Our customers are small furniture makers who spray cabinets by hand and can no longer find sprayers.
We want to sell them a six-axis spray-painting arm on a stand, with two work stations that change places, so that one piece is sprayed while the next is loaded.

1. Volume: 150 a year.
2. Payload 6 kg. Reach 1,500 mm from the waist axis to the wrist centre. Tool face to ISO 9409-1-40-4-M6. The usual gun weighs 950 g and hangs on a 12 mm bar.
3. The gun moves sideways at 2 m/s, 1 m from the waist, and repeats its path within 1 mm. The waist turns through at least 300°.
4. Each station carries work up to 20 kg and 750 mm square, turns it to show every side, and loads at 700 to 900 mm above the floor.
5. At least 2 m between the centres of the sprayed and the loaded piece. They change places within 5 s. All moving parts stay within a circle of 4 m.
6. Water-borne paint only, no explosion zone. Mist settles everywhere; protection to IP65.
7. 220 V, three phases. The control cabinet stands outside the booth; its cables run along the floor and must unplug.
8. We also sell the arm alone, for plinths with four M16 threads on a 310 mm square.
9. The arm keeps its position through six months without power. Servicing whatever keeps it must not call for new zeros.
10. Under 500 kg in all without work, for a small forklift, and nothing to align on site.
11. Cost of parts and assembly, without the control cabinet: 14,000 US dollars.
12. We are a machine builder with sawing, laser cutting, bending, welding, milling, turning and painting. Foundries, moulders, forges, extruders, gear cutters, printing bureaus and drive dealers are all within a day's drive.

## Design

**What the reach does to the shoulder**

The worst case is the arm stretched level with 6 kg, centred 120 mm beyond the tool face. I estimate 19 kg of lower arm at 0.32 m from the shoulder, 15 kg of elbow at 0.69, 7.6 kg of forearm at 1.05, 2.4 kg of wrist at 1.33 and the payload at 1.55. That is 36.9 kg m, or 362 N m.

A size 40E cycloidal reducer is rated at 412 N m, so the arm needs no balancer. A spring would allow a smaller reducer, but adds pivots that work in paint mist. The price is a thin reserve of 50 N m. Ten kilograms more at the elbow would cost 10 x 0.64 x 9.81 = 63 N m, so the links beyond the shoulder are aluminium.

**One stand for arm and table**

A separate turntable beside the arm is the obvious layout. With 2 m between stations and 750 mm work it sweeps 2 + 1.06 = 3.06 m. The arm's own foot needs about 0.7 m more, and the arm still has to swing behind it. That crowds the 4 m circle, and it means two frames to align on site.

Instead the arm stands on a fixed hollow post, and a beam turns round the post on a slewing ring. The stations lie 1,180 mm out on opposite sides, 2,360 apart. One welded pedestal carries everything.

The post is held by eight M10 bolts on a 236 circle. With the arm upright, the shoulder's peak of 1,030 N m also pushes the shoulder back with about 950 N, 0.66 m above the bolts. With one station loaded, some 1,900 N m then pull 4 x 1,900 / (8 x 0.236) = 4 kN on the worst bolt, against about 35 kN of preload.

**Ratios and drives**

2 m/s at 1 m is 115°/s. A 3,000 rpm servo then allows at most 157:1. The waist, shoulder and elbow take about 121:1, which gives 148°/s. Planetary gearboxes cost less, but a few arc minutes of play are over 1 mm at full reach, so these three joints have cycloidal reducers.

- Waist: 1.5 kW, 440 N m rated and 1,100 peak. The stretched arm has about 50 kg m², so the peak reaches full speed in 50 x 2.58 / 1,100 = 0.12 s, before the rotor's share.
- Shoulder: the same motor, on the joint's axis.
- Elbow: 750 W. It needs about 108 N m of 167.
- Roll and bend: 400 and 200 W through 1:1 belts and 80:1 strain-wave reducers. With the wrist square, each holds (6 x 0.23 + 2.4 x 0.05) x 9.81 = 15 N m, of 63 and 34.
- Flange: 100 W in line. A load 50 mm off its axis asks 3 N m of 18.

The bend and flange motors could sit behind the elbow and drive through nested shafts. Out at the wrist they weigh 2 kg and cost the shoulder about 24 N m. Nested shafts would save part of that and the wrist's cables, but bring long shafts with their bearings, and bevel gears to cut and set. The motors go to the wrist.

**Castings for 150 a year**

The links are hollow, curved and cored. Die casting cannot form the closed lower arm in one piece, and its tools would weigh on 150 arms a year. Welded links need many fitted plates and straightening. Sand casting suits the volume and the cost aim.

Base and turret are ductile iron: their mass does not load the shoulder, and they take the waist's stop. The other links are A356, with walls of 5 to 7 mm. The lower arm's core stands in the two lid openings, which later give access to the screws and cables. Most machined faces carry 3 mm of stock.

Six M12 screws join arm and shoulder reducer, at about 61 kN each. A screw head alone bears on 111 mm², which is 550 MPa and would crush A356. A steel ring under the heads spreads this to about 53 MPa.

**Two cables through a turning waist**

The waist turns ±165°. Straight up through its centre, a harness has about 0.3 m to twist in: 550° a metre, against 180 for torsion cable. So the motor stands off-centre, driving a 71-tooth gear with a 19-tooth pinion, and a fixed pipe with a 40 mm bore goes up the middle. Below it the two harnesses lie in a two-turn spiral in a tray of 165 mm inside radius. With 1.68 m free, twist alone is 165 / 1.68 = 98° a metre.

At shoulder and elbow the cables pass in outside loops between glands. At the wrist a flat cable winds on a reel like a clock spring. The gun's hoses run outside in clips, where they are quick to change.

**Stops that meet rubber first**

The shoulder's peak pushes 1,030 / 0.108 = 9.5 kN on a 50 mm polyurethane buffer, 4.9 MPa. The elbow's gives 412 / 0.065 = 6.3 kN, taken by a steel dog keyed into the housing, so that its screws carry no shear. The waist has a 25 mm pin in a polyurethane sleeve, against a block cast in the base. A full-speed run governs: at the shoulder the stretched arm alone brings 36 x 2.58² / 2 = 120 J to a buffer for 220. The motor's share, and the elbow's pads, must still be worked out.

**Moving the work**

Each end of the beam weighs about 42 kg with 20 kg of work. With the arms, inertia is about 132 kg m². A 750 W servo gears down 30 x 112 / 17 = 198:1 and gives 400 N m. At full torque the work would feel 400 / 132 x 1.18 = 3.6 m/s² and could slide off its board, so the ramp must last 1 s. Ramp and travel then take 1 + 180 / 60 = 4 s.

The beam arms are 140 x 30 x 4 tube. The end load bends them about 2 mm, 1% of the usual 200 mm from gun to work. Each station has a 400 W servo, a right-angle gearbox and an 860 mm plywood board, 12 mm thick, whose top is 802 above the floor.

Whoever loads stands within the sweep of beam and arm. A fence is needed, with a light curtain at the loading side, aligned beforehand in one frame. Once broken, it holds the beam and the board being loaded until a button outside is pressed, and meanwhile stops the arm if it leaves the spraying half. The loader has no protection yet: the curtain's distance from the sweep has to be worked out from measured stopping times, and the fence from that. The fence, a sealed box for the table's plugs, plugs on the pedestal for the arm's cables, a back-up cell for the table's encoders and a softer waist stop are not yet in the model that follows; all five hold up its release.

**Money**

Motors repeat: two of 1.5 kW, two of 750 W, three of 400 W. One pulley serves in three places and one cover pattern closes both sides of the wrist. The stand is mostly sawn tube and laser-cut plate. Its ring seat and gearbox pilot are milled in one set-up after welding, which sets the gears' centre distance without adjustment.

**Assembly and service**

The pedestal, ring, beam and post come first. Elbow and wrist are built on the bench and bolted on. The roll belt hangs on its pulley before its motor goes in. The cables from the turret to the forearm are pulled last, with the covers off and each axis at mid-range. The harness tray drops out after four screws, once the arm is off its post and the harnesses are freed at both ends. A lithium cell behind a screw cap backs up the arm's encoders and is changed from outside with the drives on.

**Check against the brief**

- Reach: met. 180 + 641 + √(665² + 140²) = 1,500.6 mm, and the elbow's range ends 3° before straight, which costs 0.5 mm. A lower arm of 640 mm would fall 1 mm short.
- Payload: met; static torque is within rating at every joint, closest at the shoulder with 362 of 412 N m.
- Tool face and 310 mm foot pattern: met.
- Gun speed: met, 2.6 m/s. Waist: met, 330°. Repeating within 1 mm: to be tested.
- Work size and loading height: met, with an 860 mm board and 802 mm. Turning: met, as the boards turn without end. Weight: met over the steel cross, where 200 N on one arm, 315 mm beyond the hub, give 200 x 315 / 1,013 = 62 MPa of 235. Near the corners the plywood has nothing under it: 4 mm thick, strips 300 mm wide from two arms would sag 50 x 350³ / (2 x 3 x 6,000 x 1,600) = 37 mm under the work's legs. At 12 mm the board is 27 times as stiff and sags 37 / 27 = 1.4 mm; it is to be tested there.
- Spacing, change and circle: met, with 2.36 m, 4 s and 3.57 m over the boards' corners; the stretched arm with its gun sweeps about 3.5 m.
- IP65: the motors are bought so, and the arm's covers have gaskets; the whole is to be tested. The station boxes are open below to drain. The stand is open below too, so the table's 220 V plugs inside it, and the backs of the connectors in its side, miss IP65. They need a sealed box, whose place, glands and lid have to be worked out.
- 220 V: met, by all nine motors. Unplugging: met from outside for all four floor cables, but the arm's two can't leave the stand: their 43 x 93 mm hoods don't pass the post's 66 mm window. They need plugs on the pedestal. The table's signal cable has a heavy connector of its own, keyed apart from the power plug beside it; through a gland it would unplug only inside the stand.
- Six months: met for the arm with a new cell, 2.4 Ah / 0.4 mA = 250 days. Nights off drain it too, so it must be changed after 250 - 183 = 67 days off in all. No new zeros after service: met, if the cell is changed with the drives on; a lockable switch in the control cabinet cuts the power of motors and brakes meanwhile, so that the brakes hold. The table's encoders rely on the control cabinet and lose their turns when unplugged.
- Nothing to align on site: met between arm and table, on one welded stand; missed for the boards, which have no switch to find their zero again. A back-up cell in the stand must be added. Under 500 kg: met by estimate. I planned 385 kg; the pieces add up to about 418, of which the arm alone is some 168, heavy for its payload.
- Cost: not shown; quotes for castings, drives and assembly must be added up against 14,000 dollars. Sand castings, repeated drives and the welded stand serve it.

Weak spots, all open but the last:

- A full-speed run into the waist stop may reach 50 kN, about the elastic limit of pin and block; pin and sleeve are then replaced. More rubber along the pin's path, still to be worked out, must lower this: the sleeve has only about 4 mm of room round it, but the waist has 15° to spare at each end.
- The waist harness bends to about R 62 where it enters the pipe. That is 3.9 times its 16 mm, where moving cable usually asks 7.5 or more. It needs a wider bend or thinner harnesses, which the cable maker must confirm, and the first arm must be cycled.
- The elbow loops twist close to 180° a metre, the cable's limit, so each needs 75 / 180 = 0.42 m free: measure this on the first arm, and lengthen them if short.
- The turret's thick deck may hold porosity over the waist's grease chamber; leak-test the first casting, then section it.
- Solvent paint would need a different design.

design.py (build123d, millimetres) builds the pieces and their assembly, and ends with product, the parts list, where each made piece names the folder of its shop programs. Its other words: bodies: what moves as one, the first standing still; joins: how the copies of a body hold; joints: a tree, each at 0 in the pose drawn; couples: gears, screws, belts and cables; cables: drawn only; order: each copy with the way it comes from, and how far; show: about six seconds of the product at work; stands: false if it is held, hung or bolted down; mounted: what a wall, door or bench holds; carries: the load of its use; yearly: how many are made in a year; spec: the ratings, loads, sizes and flows of such a product; drives: what moves each axis; tools: tool points with their payload. Part 1 of 6:

FILE: design.py
"""Six-axis spray-painting arm, 6 kg at 1500 mm, on a pedestal with a two-station swing beam."""

import math
from bisect import bisect
from functools import cache
from itertools import accumulate
from typing import NamedTuple

from build123d import *


O, X, Y, Z = Vector(), Vector(1, 0, 0), Vector(0, 1, 0), Vector(0, 0, 1)
ADD, CUT = Mode.ADD, Mode.SUBTRACT
PITCH = {3: 0.5, 4: 0.7, 5: 0.8, 6: 1, 8: 1.25, 10: 1.5, 12: 1.75, 16: 2, 20: 1.5, 25: 1.5}
CLEARANCE = {3: 3.4, 4: 4.5, 5: 5.5, 6: 6.6, 8: 9, 10: 11, 12: 13.5, 16: 18}
HEAD = {3: 5.5, 4: 7, 5: 8.5, 6: 10, 8: 13, 10: 16, 12: 18, 16: 24}  # ISO 4762
STOCK = 3  # on every machined face of a casting
DRAFT = math.tan(math.radians(1.2))
LEAD = 0.5  # lead-in of bores and spigots
PLAY, WIDE_PLAY = 0.04, 0.15  # a spigot in its seat, on the diameter: H7, and a plain pilot from 100 up
GASKET, GASKET_FREE = 0.8, 1  # squeezed and as cut


class Holes(NamedTuple):
    """Like holes whose mouths lie at spots, on a face that looks along out."""

    spots: list
    out: Vector
    d: float
    depth: float
    kind: str = "through"  # through, blind, tapped (blind), threaded (through), reamed (through), dowel (blind)
    well: tuple = None  # counterbore: diameter, and how far it reaches above the mouth
    sink: float = 0  # countersink diameter
    point: float = 140  # the drill's


def square_to(at, axis):
    """The plane through a point, square to an axis."""
    return Plane(at, x_dir=Y if abs(axis.X) > 0.5 else X, z_dir=axis)


def circle_of(count, pcd, at=O, axis=Z, start=0):
    turns = [math.radians(start + 360 * k / count) for k in range(count)]
    return [square_to(at, axis).from_local_coords((pcd / 2 * math.cos(t), pcd / 2 * math.sin(t))) for t in turns]


def grid(xs, ys, zs):
    return [Vector(x, y, z) for x in xs for y in ys for z in zs]


def both(size, about=0):
    return about - size, about + size


def tapped(spots, out, d, depth):
    return Holes(spots, out, d, depth, "tapped")


def threaded(spots, out, d, depth):
    return Holes(spots, out, d, depth, "threaded")


def clearance(spots, out, d, depth, well=0):
    return Holes(spots, out, CLEARANCE[d], depth, well=(HEAD[d] + 1.5, well) if well else None)


def over(threads, grip, well=0):
    """The clearance holes of the piece that screws draw onto these threads."""
    return clearance([p + threads.out * grip for p in threads.spots], threads.out, threads.d, grip, well)


def countersunk(spots, out, d, depth):
    return Holes(spots, out, CLEARANCE[d], depth, sink=round(2.24 * d + 0.2, 1))


# ---------------------------------------------------------------- axes
BASE_Z = 735  # base face above the floor
SHOULDER = Vector(0, 180, 440)  # J2 from the middle of the base face
ARM_LENGTH = 641  # J2 to J3
ELBOW_OFFSET = 140  # J3 to the J4 line
WRIST_Y = 665  # along the J4 line to the wrist centre
FLANGE_Y = 110  # wrist centre to the tool face
LEAN, DROP, ROLL, BEND = 21, 60, 90, 90  # J2 from upright, J3 from square, J4, J5 from straight
TWIST = 90 - LEAN - DROP  # J6: the gun sprays level
J1_RANGE, J2_RANGE, J3_RANGE, J4_RANGE, J5_RANGE, J6_RANGE = both(165), (-120, 70), both(75), both(150), both(135), both(360)  # from the zero marks
BEAM_RANGE = (-180, 0)
STATION_R = 1180

AT_BASE = Pos(0, 0, BASE_Z)
AT_ARM = AT_BASE * Pos(SHOULDER) * Rot(-LEAN, 0, 0)
AT_ELBOW = AT_ARM * Pos(0, 0, ARM_LENGTH) * Rot(-DROP, 0, 0)
AT_FOREARM = AT_ELBOW * Pos(0, 0, ELBOW_OFFSET) * Rot(0, -ROLL, 0)
AT_WRIST = AT_FOREARM * Pos(0, WRIST_Y, 0) * Rot(BEND, 0, 0)
AT_TOOL = AT_WRIST * Rot(0, TWIST, 0)
STATIONS = [Rot(0, 0, turn) * Pos(0, STATION_R, 0) for turn in (0, 180)]


# ---------------------------------------------------------------- bought drives
class Servo(NamedTuple):
    """An AC servo with its mounting face on z = 0 and its shaft along +z."""

    side: float
    corner: float
    spigot: float
    spigot_h: float
    pcd: float
    screw: int
    flange: float
    stator: float
    brake: float
    encoder: float
    encoder_d: float
    shaft: float
    shaft_l: float
    flat: float = 0
    key: int = 0


KEY, KEYWAY = 6, 2.8  # DIN 6885: width, and depth in the hub
SHAFT_THREAD = (6, 20)  # in the end of a keyed shaft: size and depth
SERVO_1500 = Servo(130, 22, 110, 5, 145, 8, 12, 110, 38, 32, 84, 22, 55, key=KEY)
SERVO_750 = Servo(80, 10, 70, 3, 90, 5, 8, 86, 34, 25, 60, 19, 35, key=KEY)
SERVO_400 = Servo(60, 7, 50, 3, 70, 4, 7, 70, 33, 22, 48, 14, 30, 1)
SERVO_200 = SERVO_400._replace(stator=50)
SERVO_100 = Servo(40, 4, 30, 2.5, 46, 3, 5, 42, 28, 18, 32, 8, 25, 0.5)


class Reducer(NamedTuple):
    """A reducer with its output face on z = 0 and its input toward -z."""

    output: float
    output_h: float
    nose: float
    flange: float
    flange_from: float
    flange_to: float
    spigot: float
    length: float
    case_bolts: tuple  # count, circle, size, first angle
    output_bolts: tuple
    core: float  # the input's way through the carrier
    dowel: int = 0  # in the output, on its bolt circle


RV_50C = Reducer(176, 10, 182, 222, 28, 52, 182, 66, (8, 208, 8, 22.5), (9, 125, 10, 30), 72)
RV_40E = Reducer(140, 12, 160, 190, 22, 44, 160, 72, (16, 175, 8, 11.25), (6, 104, 12, 0), 32, 10)
RV_20E = Reducer(105, 10, 124, 145, 22, 42, 124, 62, (16, 135, 6, 11.25), (6, 76, 10, 0), 29, 8)
WAVE_25 = Reducer(85, 14, 90, 110, 16, 36, 85, 48, (12, 102, 4, 15), (8, 74, 4, 22.5), 45)
WAVE_20 = Reducer(50, 5, 72, 90, 19, 25, 52, 29, (8, 81, 4, 22.5), (6, 30, 5, 0), 20)
WAVE_17 = Reducer(36, 5, 48, 62, 6, 32, 38, 34, (8, 56, 3, 22.5), (6, 17, 4, 0), 16)
OUTPUT_THREAD = {4: 10, 5: 13, 10: 23, 12: 27}  # how deep the outputs are tapped
INPUT_END = 13.4  # a reducer's input ends so far behind its output face
RV_RATIO, WAVE_RATIO, J1_STAGE, BEAM_STAGE, PLATEN_RATIO = 121, 80, 32.54, 30, 50
RING_CORD, RING_AT = 2.5, 7  # the O-ring on a cycloidal reducer's spigot
FACE_GROOVE = (3, 2)  # for the O-ring on its output face: wide and deep
MOTOR_CORD, MOTOR_CHAMFER = 1.5, 2  # the O-ring on a motor's spigot, and the chamfer that it lies in


def bolts(pattern, at, axis):
    count, pcd, _, start = pattern
    return circle_of(count, pcd, at, axis, start)


def servo_bolts(servo, at, axis):
    return circle_of(4, servo.pcd, at, axis, 45)


def turned_about_x(r, turn):
    return Y.rotate(Axis.X, turn) * r


# ---------------------------------------------------------------- pedestal
PEDESTAL_X, PEDESTAL_Y, PEDESTAL_H, TOP_T = 800, 610, 525, 12
LEG, TUBE_T, TUBE_CORNER, RAIL_H, RAIL_Z = 60, 3, 5, 40, 105
FOOT, FOOT_T, FOOT_OUT, ANCHOR_AT, ANCHOR_D = 104, 8, 20, 30, 18
PANEL_T, PLUG_PANEL_T, PANEL_IN, DOOR_GAP, DOOR_FOLD = 2, 4, 6, 3, 18
TOP_Z = PEDESTAL_H - TOP_T
LEG_X, LEG_Y = (PEDESTAL_X - LEG) / 2, (PEDESTAL_Y - LEG) / 2
LONG_RAIL, SHORT_RAIL, CROSS_RAIL_Y = PEDESTAL_X - 2 * LEG, PEDESTAL_Y - 2 * LEG, 160  # cross rails
RAIL_LEVELS = (RAIL_Z + RAIL_H / 2, TOP_Z - RAIL_H / 2)
OPENING_H, OPENING_Z = TOP_Z - RAIL_Z - 2 * RAIL_H, (TOP_Z + RAIL_Z) / 2
DOOR_W, DOOR_H = LONG_RAIL - 2 * DOOR_GAP, OPENING_H - 2 * DOOR_GAP
LATCH_X, LATCH, LATCH_PIVOT, LATCH_SPINDLE, LATCH_SCREWS = -296, (28, 95, 8), 25, 14, (-35, -5)
HINGE_H, HINGE_LEAF, HINGE_KNUCKLE, HINGE_APART = 50, 26, 8, 200
DOOR_STOP, DOOR_FOAM, DOOR_FOAM_GAP = (20, 200, 3), (15, 200, 3), 2  # the foam strip on the stop, free and squeezed
TONGUE_PLAY, TONGUE_RAMP = 0.5, 2
SIDE_PLUGS, TABLE_SIGNAL_D = ((-150, 204), (-4, 228)), 18  # the table's power and signals: y and z on the left panel
PLUG_CUT, PLUG_HOLES = (35, 82), (32, 103)  # heavy connector, size 16B
GLAND_THREAD, GLAND_BORE, SMALL_GLAND_THREAD = 25, 19, 20  # M25 x 1.5 and M20 x 1.5
POWER_D, SIGNAL_D, EARTH_D = 13, 10, 7  # the cables that pass J2 and J3, each in glands of its own
GLAND_THREADS, GLAND_FACE = (GLAND_THREAD, SMALL_GLAND_THREAD, SMALL_GLAND_THREAD), 12  # their glands, and how much wider a spot face is than its thread
TOP_HOLE, GUARD_T = 160, 3
GUARD_HOLE = 24  # facing the pinion, to grease and inspect the teeth
TABLE_BLOCK_AT = Vector(-200, 60, TOP_Z)  # the table's plug block
FLOOR_TIE_AT, FLOOR_TIE_D = Vector(-760, -115, 31), 55

# ---------------------------------------------------------------- slewing ring, post and beam
SLEW_MODULE, SLEW_TEETH, SLEW_PINION, SLEW_BORE, SLEW_RACE, SLEW_H, SLEW_STEP = 3, 112, 17, 200, 268, 48, 5
SLEW_INNER_PCD, SLEW_OUTER_PCD, SLEW_OUTER_D = 236, 298, 322
SLEW_PILOT, POST_SPIGOT = 2, 3  # the ring's seats in top plate and hub, and the post's spigot in its bore, all cut after welding
SLEW_Z = PEDESTAL_H - SLEW_PILOT
SLEW_TOP = SLEW_Z + SLEW_H
BEAM_MOTOR = Vector(SLEW_MODULE * (SLEW_TEETH + SLEW_PINION) / 2, 0, TOP_Z)
PLANETARY_D, PLANETARY_L, PLANETARY_PILOT, PLANETARY_PCD, PLANETARY_SHAFT = 80, 112, 80, 100, 20  # the pinion passes the pilot's bore
PLANETARY_FLANGE, PLANETARY_FLANGE_T, PLANETARY_TURN = 90, 10, -45  # the motor's flats face the flange's screws
SLEW_TEETH_Z = (SLEW_Z + 14, SLEW_Z + 38)
HUB_R, HUB_T, HUB_Z = 240, 20, SLEW_TOP - SLEW_PILOT
BEAM_STOP, BEAM_STOP_R, BEAM_OVERRUN, BEAM_BUFFER = (30, 40, 38), 198, 5, (40, 40, 8, 10)  # a lug under the hub meets two buffers inside the guard
BEAM_W, BEAM_H, BEAM_WALL, BEAM_FROM, BEAM_TO, TONGUE = 140, 30, 4, 300, 1278, 80
BEAM_TOP = HUB_Z + (HUB_T + BEAM_H) / 2
POST_D, POST_WALL, POST_FLANGE_T, ROBOT_PLATE_T = 203, 20, 22, 19.8
POST_FLANGE_Z = SLEW_TOP - SLEW_STEP
POST_Z0, POST_Z1 = POST_FLANGE_Z + POST_FLANGE_T, BASE_Z - ROBOT_PLATE_T
POST_FLAT, WINDOW_D, WINDOW_Z = 90, 76, 655  # the spot faces from the axis, and the rear window
BUSH_BORE, BUSH_FLANGE, BUSH_L = 66, 84, 22  # the window's lining
POST_FITTING_X, POST_FITTING_Z = 24, 632  # the spinners' conduits end on the post's front
SENSOR, SENSOR_AT = (40, 40, 38), Vector(-45, -268, PEDESTAL_H)
TARGET_D, TARGET_T = 40, 4  # a disc under the hub stands over the switch from each end of the swing to its buffer
GROMMET_D, GROMMET_AT = 14, SENSOR_AT + Vector(-48, 34, 0)  # for the sensor's lead
CONDUIT_D, FITTING_L, BEAM_CLIP_YS = 28, 35, (520, 780)  # corrugated conduit NW 23
HOSE_TIE_AT = Vector(143, -275, 972)  # the gun's hoses are tied together above the connector box
HOSE_D, HOSE_CLIP_D, CLIP_T, CLIP_REACH = 14, 16, 1, 9  # clips

# ---------------------------------------------------------------- spinners: about the platen's axis, y outward
SPINNER_Y0, SPINNER_Y1, SPINNER_TOP, SPINNER_W, SPINNER_T = -240, 90, 745, 134, 6
SPINNER_COVER_T, SPINNER_COVER_LAP, SPINNER_GLAND_Z = 1.5, 26, 618
SPINNER_GASKET_T = 2  # foam, squeezed to the cover's thickness
ANGLE_PILOT, ANGLE_FLANGE, ANGLE_PCD, ANGLE_OUTPUT, ANGLE_OUTPUT_PCD = 88, 116, 102, 76, 60
SPINNER_MOTOR = Vector(0, -75, 660)
PLATEN_HUB_D, PLATEN_HUB_Z, PLATEN_HUB_T, PLATEN_PILOT = 120, 754, 16, 2
CROSS, CROSS_WALL, CROSS_R, BOARD, BOARD_T, BOARD_SCREW_R = 20, 3, 540, 860, 12, 380
CROSS_Z = PLATEN_HUB_Z + PLATEN_HUB_T
PLATEN_Z = CROSS_Z + CROSS + BOARD_T
CABINET, CABINET_TOP, CABINET_H, CABINET_LEG = 290, 335, 505, 150

# ---------------------------------------------------------------- base
FLANGE, FLANGE_T, FLANGE_R, FOOT_SQUARE = 370, 25, 30, 310
FOOT_WASHER = (17, 30, 3)  # ISO 7089, M16
DRUM_R, DRUM_H, DRUM_WALL = 178, 170, 8
BOX_W, BOX_Y, BOX_Z, BOX_H = 250, -250, 10, 164
BOX_WINDOW = (206, 112, 86)  # wide, high, middle above the base face
CONNECTOR_PLATE_T, BASE_PLUGS, BATTERY_AT, BATTERY_CAP = 5, (22, 80), (-78, 30), (24, 16)
GREASE_PORT = (-42, 32)
BATTERY_BOARD, BATTERY_BOARD_AT, BOARD_HOLES, STANDOFF = (76, 48, 1.6), (-52, -25), (68, 40), 10
BATTERY_SOCKET, OUTLET_Y, OUTLET_PITCH = (22, -11), 11, 10
CELL, HOLDER_THREAD, HOLDER_NECK, HOLDER_L, CAP_ROOF = (14.5, 50.5), 20, 8, 44, 2.5  # an AA cell lies behind the cap, and is changed from outside
J1_FACE, DECK_Z, DECK_PILOT = 112, 94, 4
PIPE_D, PIPE_BORE, PIPE_SEAT = 48, 40, 50
DECK_RING, DECK_OUTLET_R, DECK_TOP_Z = 95, 36, 110  # the O-ring under the J1 reducer, the grease outlet inside it, and the deck round it
HARNESS_D, SLEEVED_D = 16, 17  # J1's two harnesses, bare and in their sleeve
HARNESS_SPIRAL = (108, 108, 144, 114, 74, 84, 122)  # how far from J1 they pass at each quarter turn, from their clips inward
TRAY_R, TRAY_H, TRAY_T, TRAY_Z = 165, 55, 1.5, 5  # their tray, whose wall shuts them off from the connector box: inside radius, depth, sheet, and its floor above the base face
TRAY_SEAT, TRAY_PLAY, TRAY_EAR, TRAY_PCD = (335, 29), 0.4, (48, 20), 364  # its bore in the base's flange, and its four ears
TRAY_POST, TRAY_CLIP_SPAN = (30, 76, 5), 54  # the post in the tray, and the screws of its two clips
STOP_R, STOP_Z, STOP_W, STOP_FOOT, STOP_BLEND = 140, 168, 22, (56, 130), 12  # J1's hard stop: a block in the base, its foot's width and top, and its blend into the drum
STOP_PIN_D, STOP_PIN_SEAT, STOP_PIN_HEAD, BUFFER = 25, 34, (29, 3), (45, 32)  # its pin in the turret, and the pin's sleeve
ZERO_LUG_W, MARK = 28, (12, 4, 3)  # J1's zero lugs

# ---------------------------------------------------------------- turret, hood and shoulder cover
RIM_R, RIM_Z, RIM_TOP, DOME_R, DOME_TOP = 183, 172, 194, 176, 246
RIM_WALL = 8  # the rim is cored to the thickness of the floor
HOOD_Z, HOOD_Y, HOOD_GAP, HOOD_SEAL_T = 338, 60, 2, 3  # the hood's two seams, and the foam in the upright one
HOOD_RIM = HOOD_Z + GASKET
HOOD_CHEEK = [(HOOD_RIM - STOCK, 124, -48, 48), (435, 111, 34, 42)]  # the three-cornered cheek on each side: height, outer face, rear and front
J1_SEAT = J1_FACE + RV_50C.flange_to
GEAR_MODULE, GEAR_TEETH, PINION_TEETH, GEAR_Z, GEAR_T, GEAR_PILOT, GEAR_PCD = 2, 71, 19, 184, 16, 66, 82
GEAR_ROOM_D, GEAR_ROOM_Z, PINION_ROOM_D = 156, 206, 48
J1_MOTOR = Vector(0, -GEAR_MODULE * (GEAR_TEETH + PINION_TEETH) / 2, 235)
DECK_TOP, J1_PAD_Y, J1_PAD_T, PINION_FLOOR = 225, -26, 22, 178  # the turret's deck, the motor's pad on it, and the floor under the shaft's end
GEAR_BEARING, GEAR_RACE, GEAR_SEAT, GEAR_BEARING_Z = (60, 78, 10), 69, 77.98, 201  # 6812 above the centre gear, pressed into the turret
GEAR_BOSS_R, PIPE_SEAL, PIPE_SEAL_Z = 47, (PIPE_D, 62, 7), 212
BARREL_R, BARREL_X0, BARREL_X1, BARREL_WALL = 108, -92, 166, 7
LOBE, LOBE_R = (120, 330), 42  # the teardrop's tip: y, z and radius
JOINT_X = 172  # output faces of J2 and J3
J2_MOTOR, J2_WALL, LOBE_END = SHOULDER + X * 75, 20, -8  # the motor stands close behind its reducer
# J2's hard stop: about 2 degrees past each end of the range, the lower arm meets a buffer on a shelf under the barrel
SHELF_TILT, SHELF_DROP, SHELF_W, SHELF_X, SHELF_T, SHELF_TIP = -23, 142, 272, (170, 232), 28, 18
SHELF_STEM_W, SHELF_STEM_X, SHELF_RIB, SHELF_RIB_H = 120, (74, 164), 12, 57
J2_BUFFER, J2_BUFFER_X, J2_BUFFER_Y = (50, 50, 10, 12), 207, 108  # across, long, and its stud's size and length
SHELF = Plane(Pos(SHOULDER) * Rot(SHELF_TILT, 0, 0) * Pos(0, 0, -SHELF_DROP))
# height, left, right, rear, front, fullness (front, rear), widest at
TUB = [(203, -122, 122, -177, 146, (2.6, 2.4), -15), (338, -119, 119, -174, 176, (2.2, 2.4), -15), (368, -117, 117, -170, 180, (2.1, 2.4), -15),
       (410, -113, 113, -150, 180, (2.1, 2.4), -12), (450, -106, 106, -117, 180, (2.1, 2.5), 0), (480, -97, 97, -80, 178, (2.3, 2.7), 22),
       (500, -82, 82, -40, 174, (2.8, 3), 48), (510, -62, 62, -4, 168, (3, 3), 70), (514, -36, 36, 36, 156, (3, 3), 90)]
TUB_ROOM = [(228, -115, 115, -170, 139, (2.6, 2.4), -15), (338, -112, 112, -167, 169, (2.2, 2.4), -15), (367, -111, 111, -164, 173, (2.1, 2.4), -15),
            (407, -107, 107, -145, 173, (2.1, 2.4), -12), (446, -100, 100, -113, 173, (2.1, 2.5), 0), (475, -92, 92, -77, 171, (2.3, 2.7), 22),
            (494, -78, 78, -38, 167, (2.8, 3), 48), (504, -59, 59, -2, 161, (3, 3), 70), (508, -34, 34, 38, 150, (3, 3), 90)]
RIB_X, RIB_R, RIB_YS = 108, 29, (-30, 24)
RIB_WALL, RIB_ROOFS = 7, (20, 7)  # the two left ribs are cored, the rear one up to the hood screw's boss; the right ones carry the glands
HOOD_BOSS_R = 10
HOOD_SCREWS = [(side * x, y) for side in (-1, 1) for x, y in ((109, -30), (89, -108))]
# x, radius of the round part, the tip's y, z and radius
SHOULDER_COVER = [(BARREL_X0 - GASKET, 106, *LOBE, 40), (-150, 104, *LOBE, 38), (-158, 101, 121, 330, 36), (-190, 73, 127, 328, 18), (-192, 69, 128, 328, 14)]
SHOULDER_SCREW_R, SHOULDER_SCREW_TURNS, LEDGE, COVER_WALL = 97, (180, 105, 15, -75), 10, 5
SHOULDER_POCKET_R = 10
TURRET_GLANDS = grid([139], (24, -12, -44), [284])  # power, signals and earth leave on the far side
BRACKET_W, BRACKET_T, BRACKET_FOOT, BRACKET_H, BRACKET_Y = 76, 4, 30, 215, 56
BRACKET_CLIP_X, BRACKET_CLIP_Z = 30, 310
JUNCTION, JUNCTION_HOLES, POWER_TIER, SIGNAL_TIER = (64, 33), 20, (4, 26), (29, 44)  # plug block: one tier for 220 V and brakes, one for encoders

# ---------------------------------------------------------------- lower arm: along z from J2, x as in the turret
ARM_PARTING, ARM_WALL, HUB_X, HUB_WALL_X, LID_T = 204, 7, 168, 192, 5
# along, rear, front, inner side, outer side, fullness (outer, inner)
ARM = [(-96, -96, 96, 176, 268, (3.2, 9)), (10, -95, 95, 176, 272, (3.2, 9)), (120, -80, 72, 177, 292, (3.2, 9)), (230, -70, 52, 182, 295, (3.2, 9)),
       (350, -64, 46, 184, 285, (3.2, 9)), (460, -60, 52, 179, 268, (3.2, 9)), (560, -66, 68, 175, 250, (3.2, 9)), (630, -75, 75, 175, 241, (3.2, 9)), (716, -75, 75, 175, 238, (3.2, 9))]


class Hub(NamedTuple):
    z: float
    r: float
    reducer: Reducer
    lid_x: float
    lid_d: float
    opening: float
    o_ring: float  # closes the reducer's open output
    mark: Vector  # the side of the zero notches


ARM_HUBS = [Hub(0, 104, RV_40E, 280, 158, 132, 76, Z), Hub(ARM_LENGTH, 82, RV_20E, 245, 126, 102, 53, -Z)]
PRESSURE_RING_T, PRESSURE_RING_X = 8, HUB_WALL_X - 2  # steel under the heads of the output screws
ARM_RIB_ZS, ARM_RIB_T, ARM_RIB_X = (105, 135), 8, 232  # cross ribs behind the faces that meet J2's buffers
LID_GLAND_X, LID_EARTH_GLAND = 18, (16, 32)
# J3's hard stop: a dog, keyed into the elbow's rim, runs in a track of the hub, which has a pad at each end
DOG_TURN, DOG_W, DOG_H, DOG_SEAT, DOG_TOOTH, DOG_KEY_R, DOG_RELIEF, OVERRUN = 90, 54, 45, 35, (57, 73.5), 81, 12.5, 3
DOG_PLAY = 0.2  # its key in the rim's notch: less than its screws have in their holes
TRACK_R, TRACK_W, TRACK_DEPTH, TRACK_BACK = sum(DOG_TOOTH) / 2, DOG_TOOTH[1] - DOG_TOOTH[0] + 2, 28, 7
PAD_W, PAD_T, PAD_END = 16, 25, 62  # a pad has room to swell; its far end is so many degrees from the dog that meets it

# ---------------------------------------------------------------- elbow: J3 along x, the J4 line along y
ELBOW_R, ELBOW_X0, ELBOW_WALL = 85, -70, 6
J3_MOTOR, J3_WALL, J3_PILOT = X * 88, 14, 22  # the motor stands close behind its reducer
HEAD_Y0, HEAD_Y1, HEAD_COVER_H = -78, 116, 14
HEAD_STOCK = 8  # the casting stands on this rim while its J4 seat is bored
# y, bottom, top, left, right, fullness, parting
HEAD_ROWS = [(HEAD_Y0 - HEAD_STOCK, 37, 198, -64, 64, 4.5, 0), (-20, 30, 202, -66, 66, 4.5, 0), (45, 30, 205, -66, 66, 4, 0), (76, 38, 205, -66, 66, 3, 0),
             (100, 62, 204, -64, 64, 2.3, 0), (HEAD_Y1 + STOCK, 77, 203, -63, 63, 2, 0)]
ELBOW_COVER = [(ELBOW_X0 - GASKET, 83.5), (-104, 82), (-113, 74)]  # x, radius
ELBOW_SCREW_R, ELBOW_SCREW_TURNS = 75, (-150, -30, 90)
HEAD_SCREWS = [(side * 47, z) for side in (-1, 1) for z in (58, 177)]
HEAD_GLANDS, HEAD_BLOCK_Z = grid([70], (34, 0), [163]), 179
J4_FACE = 128
PULLEY_TEETH, BELT_PITCH, BELT_W, BELT_T, PULLEY_W, PULLEY_RIM = 32, 5, 9, 1.6, 11, 2  # HTD 5M
GROOVE_R, GROOVE_H, GROOVE_TIP = 1.6, 2.2, 0.5  # groove H5M of ISO 13050: bottom radius, depth and tip radius
PULLEY_R = round(PULLEY_TEETH * BELT_PITCH / math.pi / 2 - 0.57, 1)
J4_BELT, J5_BELT = 285, 420
J4_SPAN, J5_SPAN = [(belt - PULLEY_TEETH * BELT_PITCH) / 2 for belt in (J4_BELT, J5_BELT)]
J4_MOTOR = Vector(0, 41, ELBOW_OFFSET - J4_SPAN)
PLATE_T, J4_PULLEY_Y, J4_INPUT_D, J4_INPUT_PCD, J4_BORE = 5, 53, 43, 36, 29
J4_SLOTS, J5_SLOTS = (5, 2), (2, 1)  # the motor plates' travel, to slacken and to take up the belt

# ---------------------------------------------------------------- forearm: along y on the J4 line, J5 along x
COLLAR_D, COLLAR_Y0, COLLAR_Y1, COLLAR_PILOT, COLLAR_PILOT_H, COLLAR_PCD, FOREARM_FLANGE_T = 120, 118, 142, 86, 4, 108, 10
GUIDE_D, GUIDE_SEAT, GUIDE_BORE, GUIDE_Y0 = 27, 28, 22, 44
TUBE_R0, TUBE_R1, TUBE_WALL, TAPER_Y = 47, 44, 5, (162, 440)
SLACK_R, SLACK_Y, SLACK_PITCH, SLACK_TURNS, GUIDE_LEAD_R = 30, 215, 100, 2, 5  # the wrist's two leads lie in loose turns in the tube, which share J4's twist
TIE_Y, TIE_TURN = 337, 152  # where the hose is tied to the forearm, and on which side
FORK_X, FORK_GAP, FORK_R, FORK_ROOT_R, FORK_ROOT_Y, FORK_WEDGE = 54, 41, 52, 47, 525, 60
J5_MOTOR = Vector(FORK_X, WRIST_Y - J5_SPAN, 0)
J5_FACE, J5_PULLEY_X = FORK_X - WAVE_20.flange_from, 67
WRIST_COVER_X, WRIST_COVER_WALL = 91, 4
WRIST_SCREWS = [(y, side * z) for side in (-1, 1) for y, z in ((612, 43), (535, 41))]
STUB_D, STUB_SHOULDER, STUB_BORE, STUB_FLANGE, STUB_FLANGE_T, STUB_PCD = 40, 43, 30, 66, 4, 56
STUB_BEARING, STUB_RACE, STUB_SEAT = (STUB_D, 52, 7), 46, 51.98  # 6808, pressed into the wrist body
# J6's circuits pass J5 in a flat cable, wound like a clock spring on a reel that turns with the wrist
FLAT_CABLE, COIL_R, COIL_TURNS, COIL_START, COIL_X = (1, 15), (15.5, 36), 2.75, 115, -73.5
REEL_D, REEL_BORE, REEL_RIM, REEL_CHEEK, REEL_GAP, REEL_END, REEL_SCREW_X = STUB_BORE - 0.4, 24, 78, 2, FLAT_CABLE[1] + 1, -21, -25
J6_PLUG, J6_PLUG_AT = (38, 12, 16), Vector(-63.5, 3, 0)  # in the reel, on the motor's own short lead
WRIST_PLUG, WRIST_PLUG_AT, WRIST_PLUG_FOOT, WRIST_PLUG_SCREWS = (28, 36, 16), Vector(-FORK_X, 603, 17), 4, (603, 615)  # on the fork, under the stub's cover

# ---------------------------------------------------------------- wrist and tool: J6 along y from the wrist centre
WRIST_R, WRIST_X, WRIST_WALL_X, NOSE_R, NOSE_Y = 45, 39, 26, 39, 103
J6_FACE, J6_MOTOR = 97, Y * 57
TOOL_D, TOOL_PCD, TOOL_RECESS, TOOL_RECESS_H, TOOL_PILOT = 50, 40, 25, 10, 2  # ISO 9409-1-40-4-M6; 6 of the recess are free above its screws
J6_DOWEL, J6_DOWEL_PCD = (3, 8), 21  # dowels between the flange's screws share J6's peak torque with them
NOSE_SEAL = (TOOL_D, WAVE_17.flange, 5)
STEM_D, STEM_Y, STEM_FLANGE_T = 16, 214, 10
CLAMP, CLAMP_Y0, CLAMP_Y1 = 28, 192, 242
GUN_Y, GUN_BAR, GUN_UP, GUN_DOWN, GUN_NOSE = 228, 12, 46, 62, 68

# ---------------------------------------------------------------- holes, each in its piece's coordinates
POST_NUTS = threaded(circle_of(8, SLEW_INNER_PCD, Z * TOP_Z, Z, 22.5), Z, 10, 8.4)
POST_HOLES = over(POST_NUTS, SLEW_Z - TOP_Z)
PLANETARY_THREADS = threaded(circle_of(4, PLANETARY_PCD, BEAM_MOTOR, Z, 45), -Z, 6, TOP_T)
SENSOR_THREADS = threaded([SENSOR_AT + Vector(d, d, 0) for d in both(12)], Z, 5, TOP_T)
FRAME_EARTH_THREAD = threaded([Vector(-205, -60, TOP_Z)], -Z, 6, TOP_T)
TABLE_JUNCTION_THREADS = threaded([TABLE_BLOCK_AT + X * x for x in both(JUNCTION_HOLES / 2)], -Z, 4, TOP_T)
HUB_THREADS = tapped(circle_of(12, SLEW_OUTER_PCD, Z * SLEW_TOP, Z, 15), Z, 10, 20)
POST_TOP_THREADS = tapped(circle_of(8, POST_D - POST_WALL, Z * POST_Z1, Z, 22.5), Z, 10, 18)
POST_DOWELS = Holes(circle_of(2, POST_D - POST_WALL, Z * POST_Z1), Z, 8, 13, "dowel")
PLATE_DOWELS = Holes(circle_of(2, POST_D - POST_WALL, Z * BASE_Z), Z, POST_DOWELS.d + PLAY, ROBOT_PLATE_T, "reamed")
POST_WINDOW = Holes([Vector(0, -POST_FLAT, WINDOW_Z)], -Y, WINDOW_D, POST_WALL, well=(BUSH_FLANGE + 2, POST_D / 2 - POST_FLAT))
POST_FITTING_THREADS = threaded(grid(both(-POST_FITTING_X), [POST_FLAT], [POST_FITTING_Z]), Y, GLAND_THREAD, POST_WALL)._replace(well=(42, POST_D / 2 - POST_FLAT))
ROBOT_PLATE_HOLES = countersunk(circle_of(8, POST_D - POST_WALL, Z * BASE_Z, Z, 22.5), Z, 10, ROBOT_PLATE_T)
FOOT_THREADS = threaded(grid(both(FOOT_SQUARE / 2), both(FOOT_SQUARE / 2), [BASE_Z]), Z, 16, ROBOT_PLATE_T)
ROBOT_DOWELS = Holes(grid(both(168), [-105], [BASE_Z]), Z, 10, ROBOT_PLATE_T, "reamed")


def plug_threads(x, y, face, depth):
    return threaded(grid(both(PLUG_HOLES[0] / 2, x), both(PLUG_HOLES[1] / 2, y), [face]), Z, 4, depth)


def gland_threads(spots, out, depth, well=0):
    return [threaded([spot], out, d, depth)._replace(well=(d + GLAND_FACE, well) if well else None) for spot, d in zip(spots, GLAND_THREADS)]


def shaft_thread(s):
    return tapped([Z * s.shaft_l], Z, *SHAFT_THREAD)


LATCH_THREADS = threaded(grid([0], LATCH_SCREWS, [0]), -Z, 4, LATCH[2])
SIDE_PLUG_SPOTS = [Vector(-y, z - OPENING_Z, PLUG_PANEL_T) for y, z in SIDE_PLUGS]
SIDE_PLUG_THREADS = [plug_threads(*spot, PLUG_PANEL_T) for spot in SIDE_PLUG_SPOTS]
ANGLE_THREADS = threaded(circle_of(4, ANGLE_PCD, Z * (SPINNER_TOP - SPINNER_T), Z, 45), Z, 6, 10)
PLATEN_THREADS = tapped(circle_of(4, ANGLE_OUTPUT_PCD, Z * (PLATEN_HUB_Z + PLATEN_PILOT), Z, 45), Z, 6, 13)
SPINNER_MOTOR_THREADS = tapped(servo_bolts(SERVO_400, SPINNER_MOTOR, Y), -Y, 4, 11)
SPINNER_COVER_THREADS = [threaded(grid(both(SPINNER_W / 2 - 14), [y], (BEAM_TOP + 25, SPINNER_TOP - 35)), out, 4, SPINNER_T) for y, out in ((SPINNER_Y0, -Y), (SPINNER_Y1, Y))]
SPINNER_GLAND_THREAD = threaded([Vector(0, SPINNER_Y0, SPINNER_GLAND_Z)], -Y, GLAND_THREAD, SPINNER_T)
BOARD_THREADS = threaded(circle_of(4, 2 * BOARD_SCREW_R, Z * (CROSS_Z + CROSS)), Z, 3, CROSS_WALL)

FOOT_HOLES = Holes(grid(both(FOOT_SQUARE / 2), both(FOOT_SQUARE / 2), [FLANGE_T - 1]), Z, CLEARANCE[16], FLANGE_T - 1, well=(32, 2))
BASE_DOWEL = Holes([ROBOT_DOWELS.spots[0] - Z * BASE_Z], -Z, 10, 14, "dowel")
DOWEL_SLOT, DOWEL_SLOT_AT = (13, BASE_DOWEL.d + PLAY), ROBOT_DOWELS.spots[1] - Z * BASE_Z  # the second dowel only clocks the base
DECK_FIXTURE = threaded(circle_of(8, 270, Z * DECK_TOP_Z, Z, 22.5), Z, 10, DECK_TOP_Z - DECK_Z - 3)  # the casting is screwed down by these to be milled; they are plugged
WEEP_HOLE = Holes([Vector(0, DRUM_R - 1, DECK_TOP_Z + 3.5)], Y, 6, 2 * DRUM_WALL)  # what enters under the turret's rim runs out here
DECK_OUTLET = threaded([Vector(-DECK_OUTLET_R, 0, DECK_Z)], -Z, 8, J1_FACE - DECK_Z)
TRAY_THREADS = tapped(circle_of(4, TRAY_PCD, Z * TRAY_Z, Z, 45), -Z, 4, 10)
TRAY_CLIP_THREADS = threaded(grid([0], both(TRAY_CLIP_SPAN / 2), [TRAY_POST[2]]), Z, 4, TRAY_POST[2])
J1_OUTPUT_HOLES = clearance(bolts(RV_50C.output_bolts, Z * DECK_Z, -Z), -Z, 10, J1_FACE - DECK_Z)
BOX_THREADS = tapped(grid((-111, 0, 111), [BOX_Y], both(65, BOX_WINDOW[2])), -Y, 5, 12)
EARTH_THREAD = tapped([Vector(0, -82, DECK_Z)], -Z, 6, 11)
BASE_PLUG_THREADS = [plug_threads(x, 0, CONNECTOR_PLATE_T, CONNECTOR_PLATE_T) for x in BASE_PLUGS]
STANDOFF_HOLES = Holes(grid(*[both(size / 2, at) for size, at in zip(BOARD_HOLES, BATTERY_BOARD_AT)], [CONNECTOR_PLATE_T]), Z, 4.2, CONNECTOR_PLATE_T, "reamed")
BATTERY_THREAD = threaded([Vector(*BATTERY_AT, CONNECTOR_PLATE_T)], Z, HOLDER_THREAD, CONNECTOR_PLATE_T)
GREASE_THREAD = threaded([Vector(*GREASE_PORT, CONNECTOR_PLATE_T)], Z, 12, CONNECTOR_PLATE_T)

J2_SEAT = SHOULDER + X * (JOINT_X - RV_40E.flange_to)
J1_CASE_THREADS = tapped(bolts(RV_50C.case_bolts, Z * J1_SEAT, Z), -Z, 8, 14)
J1_MOTOR_THREADS = tapped(servo_bolts(SERVO_1500, J1_MOTOR, Z), Z, 8, 15)
J2_CASE_THREADS = tapped(bolts(RV_40E.case_bolts, J2_SEAT, X), X, 8, 15)
J2_MOTOR_THREADS = tapped(servo_bolts(SERVO_1500, J2_MOTOR, X), -X, 8, 15)
HOOD_THREADS = tapped([Vector(x, y, HOOD_Z) for x, y in HOOD_SCREWS], Z, 6, 12)
SHOULDER_THREADS = tapped([SHOULDER + X * BARREL_X0 + turned_about_x(SHOULDER_SCREW_R, t) for t in SHOULDER_SCREW_TURNS], -X, 5, 11)
STOP_SEAT = Holes([Vector(0, STOP_R, RIM_Z)], -Z, STOP_PIN_D, STOP_PIN_SEAT + 1, "dowel")
J1_GREASE = threaded([Vector(side * x, y, DECK_TOP) for side in (-1, 1) for x, y in ((62, 2), (44, 42))], Z, 8, DECK_TOP - GEAR_ROOM_Z)
J2_GREASE = threaded([J2_MOTOR + Vector(J2_WALL + 4, BARREL_R - 2, 0)], Y, 8, BARREL_R - RV_40E.spigot / 2)
J2_FIXTURE = threaded(circle_of(4, 143, J2_MOTOR, X), -X, 8, J2_WALL)  # the casting is screwed down by these to be milled; they are plugged
J2_BUFFER_THREADS = tapped([SHELF.from_local_coords((J2_BUFFER_X, y)) for y in both(J2_BUFFER_Y)], SHELF.z_dir, J2_BUFFER[2], J2_BUFFER[3] + 2)
BRACKET_THREADS = tapped(grid(both(13), [BRACKET_Y - 20], [DECK_TOP]), Z, 5, 10)
TURRET_GLAND_THREADS = gland_threads(TURRET_GLANDS, X, 34, 5)
JUNCTION_THREADS = threaded(grid(both(JUNCTION_HOLES / 2), [BRACKET_Y - BRACKET_T], [DECK_TOP + BRACKET_H - 10]), -Y, 4, BRACKET_T)
BRACKET_CLIP_THREADS = threaded(grid(both(BRACKET_CLIP_X), [BRACKET_Y - BRACKET_T], [BRACKET_CLIP_Z]), -Y, 4, BRACKET_T)
GEAR_HOLES = clearance(circle_of(6, GEAR_PCD, Z * (GEAR_T - 5), Z), Z, 5, GEAR_T - 5, 5)

ARM_OUTPUT_HOLES = [clearance(bolts(h.reducer.output_bolts, Vector(PRESSURE_RING_X, 0, h.z), X), X, h.reducer.output_bolts[2], PRESSURE_RING_X - JOINT_X) for h in ARM_HUBS]
ARM_DOWELS = [Holes([Vector(JOINT_X, 0, h.z + h.reducer.output_bolts[1] / 2)], -X, h.reducer.dowel, PRESSURE_RING_X - JOINT_X, "reamed") for h in ARM_HUBS]

LID_THREADS = [tapped(circle_of(6, (h.lid_d + h.opening) / 2, Vector(h.lid_x, 0, h.z), X, 30), X, 5, 13) for h in ARM_HUBS]
ARM_OUTLETS = threaded(grid([HUB_WALL_X], both(12), [h.z for h in ARM_HUBS]), X, 10, HUB_WALL_X - JOINT_X - 2)  # the plugged grease outlets of J2 and J3
ARM_EARTH_THREAD = tapped([Vector(HUB_WALL_X, 0, 25)], X, 6, 11)

J3_SEAT, J4_LINE = X * (JOINT_X - RV_20E.flange_to), Z * ELBOW_OFFSET
J4_SEAT, J4_PAD_Y = J4_LINE + Y * (J4_FACE - WAVE_25.flange_to), J4_MOTOR.Y + PLATE_T
J3_CASE_THREADS = tapped(bolts(RV_20E.case_bolts, J3_SEAT, X), X, 6, 17)
J3_MOTOR_THREADS = tapped(servo_bolts(SERVO_750, J3_MOTOR, X), -X, 5, 10)
J3_FIXTURE = threaded(circle_of(4, 100, J3_MOTOR - X * STOCK, X), -X, 8, J3_WALL + STOCK)  # the casting is screwed down by these to be milled; they are plugged
J3_GREASE = threaded([J3_MOTOR + Vector(J3_WALL + 4, 0, ELBOW_R - 2)], Z, 8, ELBOW_R + 2 - RV_20E.spigot / 2)
ELBOW_THREADS = tapped([X * ELBOW_X0 + turned_about_x(ELBOW_SCREW_R, t) for t in ELBOW_SCREW_TURNS], -X, 5, 11)
J4_CASE_THREADS = tapped(bolts(WAVE_25.case_bolts, J4_SEAT, Y), Y, 4, 12)
J4_PLATE_THREADS = tapped(grid(both(39), [J4_PAD_Y], (104, 121)), -Y, 4, 10)
HEAD_THREADS = tapped([Vector(x, HEAD_Y0, z) for x, z in HEAD_SCREWS], -Y, 4, 10)
HEAD_JUNCTION_THREADS = tapped(grid(both(JUNCTION_HOLES / 2), [J4_PAD_Y - STOCK], [HEAD_BLOCK_Z]), -Y, 4, 10)
HEAD_GLAND_THREADS = gland_threads(HEAD_GLANDS, X, 22, 5)
PLATE_MOTOR_THREADS = threaded(servo_bolts(SERVO_400, O, Z), -Z, 4, PLATE_T)

COLLAR_THREADS = tapped(circle_of(8, COLLAR_PCD, Y * COLLAR_Y1, Y, 22.5), Y, 5, 12)
FOREARM_DOWEL = Holes(circle_of(1, COLLAR_PCD, Y * COLLAR_Y1, Y), -Y, 5 + PLAY, FOREARM_FLANGE_T, "reamed")
J5_CENTRE = Y * WRIST_Y
J5_CASE_THREADS = threaded(bolts(WAVE_20.case_bolts, J5_CENTRE + X * FORK_X, X), X, 4, FORK_X - FORK_GAP)
J5_PLATE_SPOTS = [(-39, 0), (50, 24), (50, -24)]  # from the motor's axis
J5_PLATE_THREADS = tapped([J5_MOTOR + Vector(0, y, z) for y, z in J5_PLATE_SPOTS], X, 4, 9)
STUB_THREADS = threaded(circle_of(4, STUB_PCD, J5_CENTRE - X * FORK_X, X, 45), -X, 4, FORK_X - FORK_GAP)
WRIST_COVER_THREADS = [tapped([Vector(side * FORK_X, y, z) for y, z in WRIST_SCREWS], X * side, 4, 9) for side in (1, -1)]
WRIST_PLUG_THREADS = tapped(grid([-FORK_X], WRIST_PLUG_SCREWS, [0]), -X, 4, 7)
# J5's zero: two gauge pins stand side by side in these holes
FORK_MARK, WRIST_MARK = [Holes([at], Z, 4, 8, "dowel") for at in (J5_CENTRE + Vector(-(FORK_X + FORK_GAP) / 2, 0, FORK_R + 1), Vector(6 - WRIST_X, 0, WRIST_R))]
J5_OUTPUT_HOLES = clearance(bolts(WAVE_20.output_bolts, X * WRIST_WALL_X, X), -X, 5, J5_FACE - WRIST_WALL_X, 2)
REEL_THREAD = threaded([Vector(REEL_SCREW_X, 0, 1 - WRIST_R)], -Z, 4, 9)._replace(well=(12, 2))
J6_CASE_THREADS = tapped(bolts(WAVE_17.case_bolts, J6_MOTOR, Y), Y, 3, 8)
CLAMP_THREADS = [threaded(grid([CLAMP / 2], (CLAMP_Y0 + 6, STEM_Y - 6), [0]), X, 6, CLAMP / 2), threaded(grid([0], [CLAMP_Y1], both(7)), Y, 6, CLAMP_Y1 - GUN_Y)]


# ================================================================ features
def revolved(profile, at=O, axis=Z, mode=ADD):
    """Revolves (radius, height) points about an axis through a point."""
    plane = Plane(at, x_dir=square_to(at, axis).x_dir, z_dir=square_to(at, axis).x_dir.cross(axis))
    with BuildSketch(plane) as section:
        with BuildLine():
            Polyline(*profile, close=True)
        make_face()
    revolve(section.sketch, Axis(at, axis), mode=mode)


def barrel(d, h0, h1, at=O, axis=Z, mode=ADD):
    revolved([(0, h0), (d / 2, h0), (d / 2, h1), (0, h1)], at, axis, mode)


def seat(d, depth, at, out, lead=LEAD):
    """A bore with a lead-in, sunk into the face at a point."""
    revolved([(0, -depth), (d / 2, -depth), (d / 2, -lead), (d / 2 + lead, 0), (0, 0)] if lead else [(0, -depth), (d / 2, -depth), (d / 2, 0), (0, 0)], at, out, CUT)


def block(xs, ys, zs, r=0, along=Z, mode=ADD):
    """A box between two corners, its edges along one axis rounded."""
    with BuildPart(mode=Mode.PRIVATE) as box:
        with Locations(Vector(*[sum(v) / 2 for v in (xs, ys, zs)])):
            Box(*[abs(v[1] - v[0]) for v in (xs, ys, zs)])
        if r:
            fillet(box.edges().filter_by(Axis(O, along)), r)
    add(box.part, mode=mode)


def faced(at, out, mode=CUT):
    """Takes off all that stands beyond a plane."""
    barrel(2000, 0, 200, at, out, mode)


def hole_profile(h):
    r, point = h.d / 2, math.tan(math.radians(90 - h.point / 2))
    mouth = [(h.sink / 2, 0), (r, r - h.sink / 2)] if h.sink else [(r, 0)]
    if h.well:
        mouth = [(h.well[0] / 2, h.well[1]), (h.well[0] / 2, 0), (r, 0)]
    if h.kind == "tapped":
        core, deep = (h.d - PITCH[h.d]) / 2, h.depth + 2 * PITCH[h.d]
        floor = [(r, -h.depth), (core, -h.depth), (core, -deep), (0, -deep - core * point)]
    elif h.kind in ("blind", "dowel"):
        floor = [(r, -h.depth), (0, -h.depth - r * point)]
    else:
        floor = [(r, -h.depth), (0, -h.depth)]
    return [(0, mouth[0][1]), *mouth, *floor]


def drill(*patterns):
    for h in patterns:
        with BuildPart(mode=Mode.PRIVATE) as cutter:
            revolved(hole_profile(h))
        with Locations(*[square_to(p, h.out) for p in h.spots]):
            add(cutter.part, mode=CUT)


def teardrop(plane, a, ra, b, rb):
    """The outline round two circles."""
    a, b = Vector(a), Vector(b)
    way = (b - a).normalized()
    left, right = [way.rotate(Axis.Z, side * math.degrees(math.acos((ra - rb) / (b - a).length))) for side in (1, -1)]
    with BuildSketch(plane, mode=Mode.PRIVATE) as outline:
        with BuildLine():
            ThreePointArc(a + left * ra, a - way * ra, a + right * ra)
            Line(a + right * ra, b + right * rb)
            ThreePointArc(b + right * rb, b + way * rb, b + left * rb)
            Line(b + left * rb, a + left * ra)
        make_face()
    return outline.sketch


def post(at, axis, r, h0, h1, mode=ADD):
    """A cast boss or pocket, drafted: r at h0, narrower at h1."""
    revolved([(0, h0), (r, h0), (r - abs(h1 - h0) * DRAFT, h1), (0, h1)], at, axis, mode)


def gland_boss(spots, x0, x1, mode=ADD):
    """One cast boss along x round a row of glands, drafted toward x1."""
    first, last = [(p.Y, p.Z) for p in (spots[0], spots[-1])]
    ends = [teardrop(Plane.YZ.offset(spots[0].X + x), first, GLAND_THREAD / 2 + 8 - less, last, SMALL_GLAND_THREAD / 2 + 8 - less) for x, less in ((x0, 0), (x1, abs(x1 - x0) * DRAFT))]
    loft(ends, ruled=True, mode=mode)


def pocket(at, axis, toward, r, length, mode=CUT):
    """A screw's cast pocket from its ledge upward, open toward the outside."""
    ends = [teardrop(Plane(at + axis * h, x_dir=toward, z_dir=axis), (0, 0), r + h * DRAFT, (30, 0), r + 3 + h * DRAFT) for h in (0, length)]
    loft(ends, ruled=True, mode=mode)


def face_groove(bore, at, out):
    """The groove for an O-ring in the face at a point."""
    r, (w, h) = (bore + RING_CORD) / 2, FACE_GROOVE
    revolved([(r - w / 2, -h), (r + w / 2, -h), (r + w / 2, 0), (r - w / 2, 0)], at, out, CUT)


def zero_notch(at, along, out):
    """A notch in the edge of a face; the axis is at zero when it lies in line with its twin across the seam."""
    with BuildSketch(Plane(at, x_dir=along, z_dir=out), mode=Mode.PRIVATE) as outline:
        SlotOverall(*MARK[:2])
    extrude(outline.sketch, amount=-MARK[2], mode=CUT)


def motor_pocket(servo, at, out):
    """The outline of a motor's flange with room round it, on its seat."""
    with BuildSketch(square_to(at, out), mode=Mode.PRIVATE) as outline:
        RectangleRounded(servo.side + 2, servo.side + 2, max(servo.corner, 9))
    return outline.sketch


def gear_outline(module, teeth, z=0):
    """Involute teeth at 20 degrees, the first on +x, with a backlash of 0.05 modules."""
    pitch = module * teeth / 2
    base, tip, root = pitch * math.cos(math.radians(20)), pitch + module, pitch - 1.25 * module

    def involute(r):
        angle = math.acos(min(base / r, 1))
        return math.tan(angle) - angle

    def point(r, tooth, side):
        turn = 2 * math.pi * tooth / teeth + side * ((math.pi / 2 - 0.05) / teeth + involute(pitch) - involute(r))
        return r * math.cos(turn), r * math.sin(turn)

    low = max(base, root)
    flank = (low, (low + tip) / 2, tip)
    with BuildSketch(Plane.XY.offset(z), mode=Mode.PRIVATE) as outline:
        with BuildLine():
            for k in range(teeth):
                for side in (-1, 1):
                    ThreePointArc(*[point(r, k, side) for r in flank])
                    if low > root:
                        Line(point(root, k, side), point(low, k, side))
                RadiusArc(point(tip, k, -1), point(tip, k, 1), -tip)
                RadiusArc(point(root, k, 1), point(root, k + 1, -1), -root)
        make_face()
    return outline.sketch


def channel(plane, width, leg, t):
    """A bent U whose back lies on the plane's x axis and whose legs point to -y; the inside radius is t."""
    with BuildSketch(plane, mode=Mode.PRIVATE) as outline:
        RectangleRounded(width, 2 * leg + 8 * t, 2 * t, align=(Align.CENTER, Align.MAX))
        with Locations((0, -t)):
            RectangleRounded(width - 2 * t, 2 * leg + 6 * t, t, align=(Align.CENTER, Align.MAX), mode=CUT)
        Rectangle(width + 2, leg, align=(Align.CENTER, Align.MAX), mode=Mode.INTERSECT)
    return outline.sketch


def pierce(*patterns):
    """Draws holes that pass through the sheet being sketched."""
    for h in patterns:
        with Locations(*[(p.X, p.Y) for p in h.spots]):
            Circle(h.d / 2, mode=CUT)


def section(x, y0, y1, z0, z1, n, mid, slope):
    """The outline across X at x: y0 to y1 wide at height mid, z0 to z1 high. n: 2 an ellipse, 6 nearly square, (above, below). Both halves lean in by slope."""
    y, half, edges = (y0 + y1) / 2, (y1 - y0) / 2, []
    for high, power in zip((z1 - mid, z0 - mid), n):
        lean = min(slope * abs(high), 0.6 * half)
        turns = [k * math.pi / 400 for k in range(401)]
        rise = [abs(math.sin(t)) ** (2 / power) if 0 < k < 400 else 0 for k, t in enumerate(turns)]
        fine = [Vector(x, y + (half - lean * r) * math.copysign(abs(math.cos(t)) ** (2 / power), math.cos(t)), mid + high * r) for t, r in zip(turns, rise)]
        run = [0, *accumulate((b - a).length for a, b in zip(fine, fine[1:]))]
        spots = [(bisect(run, s := run[-1] * k / 12) - 1, s) for k in range(1, 12)]
        points = [fine[0], *(fine[i] + (fine[i + 1] - fine[i]) * ((s - run[i]) / (run[i + 1] - run[i])) for i, s in spots), fine[-1]]
        ways = [Vector(0, -lean, way * high).normalized() * (run[-1] / 12) for way in (1, -1)]
        edges.append(Edge.make_spline(points, ways, parameters=list(range(13)), scale=False))
    return Wire(edges)


def rounded(row, depth):
    """Rows that close an end as a barrel about z, which narrows at its tip for draft."""
    x, y0, y1, z0, z1, n, mid = row
    y, rows = (y0 + y1) / 2, []
    for f in (0.12, 0.2, 0.3, 0.4, 0.5, 0.6, 0.7, 0.8, 0.87, 0.93, 0.97, 0.99, 1):
        fz = 1 - (1 - f) ** 4 * 1.3
        rows.append((x + depth * (1 - math.sqrt(1 - f * f)), y + (y0 - y) * f, y + (y1 - y) * f, mid + (z0 - mid) * fz, mid + (z1 - mid) * fz, n, mid))
    return rows


def even(rows):
    """Rows at even steps, on curves that pass through the given ones and never overshoot them."""
    flat = [(*r[:5], *(r[5] if isinstance(r[5], tuple) else (r[5], r[5])), r[6]) for r in rows]
    steps = [math.hypot(b[0] - a[0], max(abs(v - u) for u, v in zip(a[1:5], b[1:5]))) for a, b in zip(flat, flat[1:])]
    rates = [[(v - u) / h for u, v in zip(a, b)] for a, b, h in zip(flat, flat[1:], steps)]
    slopes = [rates[0], *([2 * p * q / (p + q) if p * q > 0 else 0 for p, q in zip(a, b)] for a, b in zip(rates, rates[1:])), rates[-1]]
    out, count = [], min(max(round(sum(steps) / 15), 20), 40)
    for i in range(count):
        s, k = i * sum(steps) / (count - 1), 0
        while k < len(steps) - 1 and s > steps[k]:
            s, k = s - steps[k], k + 1
        t, h = s / steps[k], steps[k]
        r = [(1 + 2 * t) * (1 - t) ** 2 * a + t * (1 - t) ** 2 * h * p + t * t * (3 - 2 * t) * b + t * t * (t - 1) * h * q for a, b, p, q in zip(flat[k], flat[k + 1], slopes[k], slopes[k + 1])]
        out.append((*r[:5], (r[5], r[6]), r[7]))
    return out
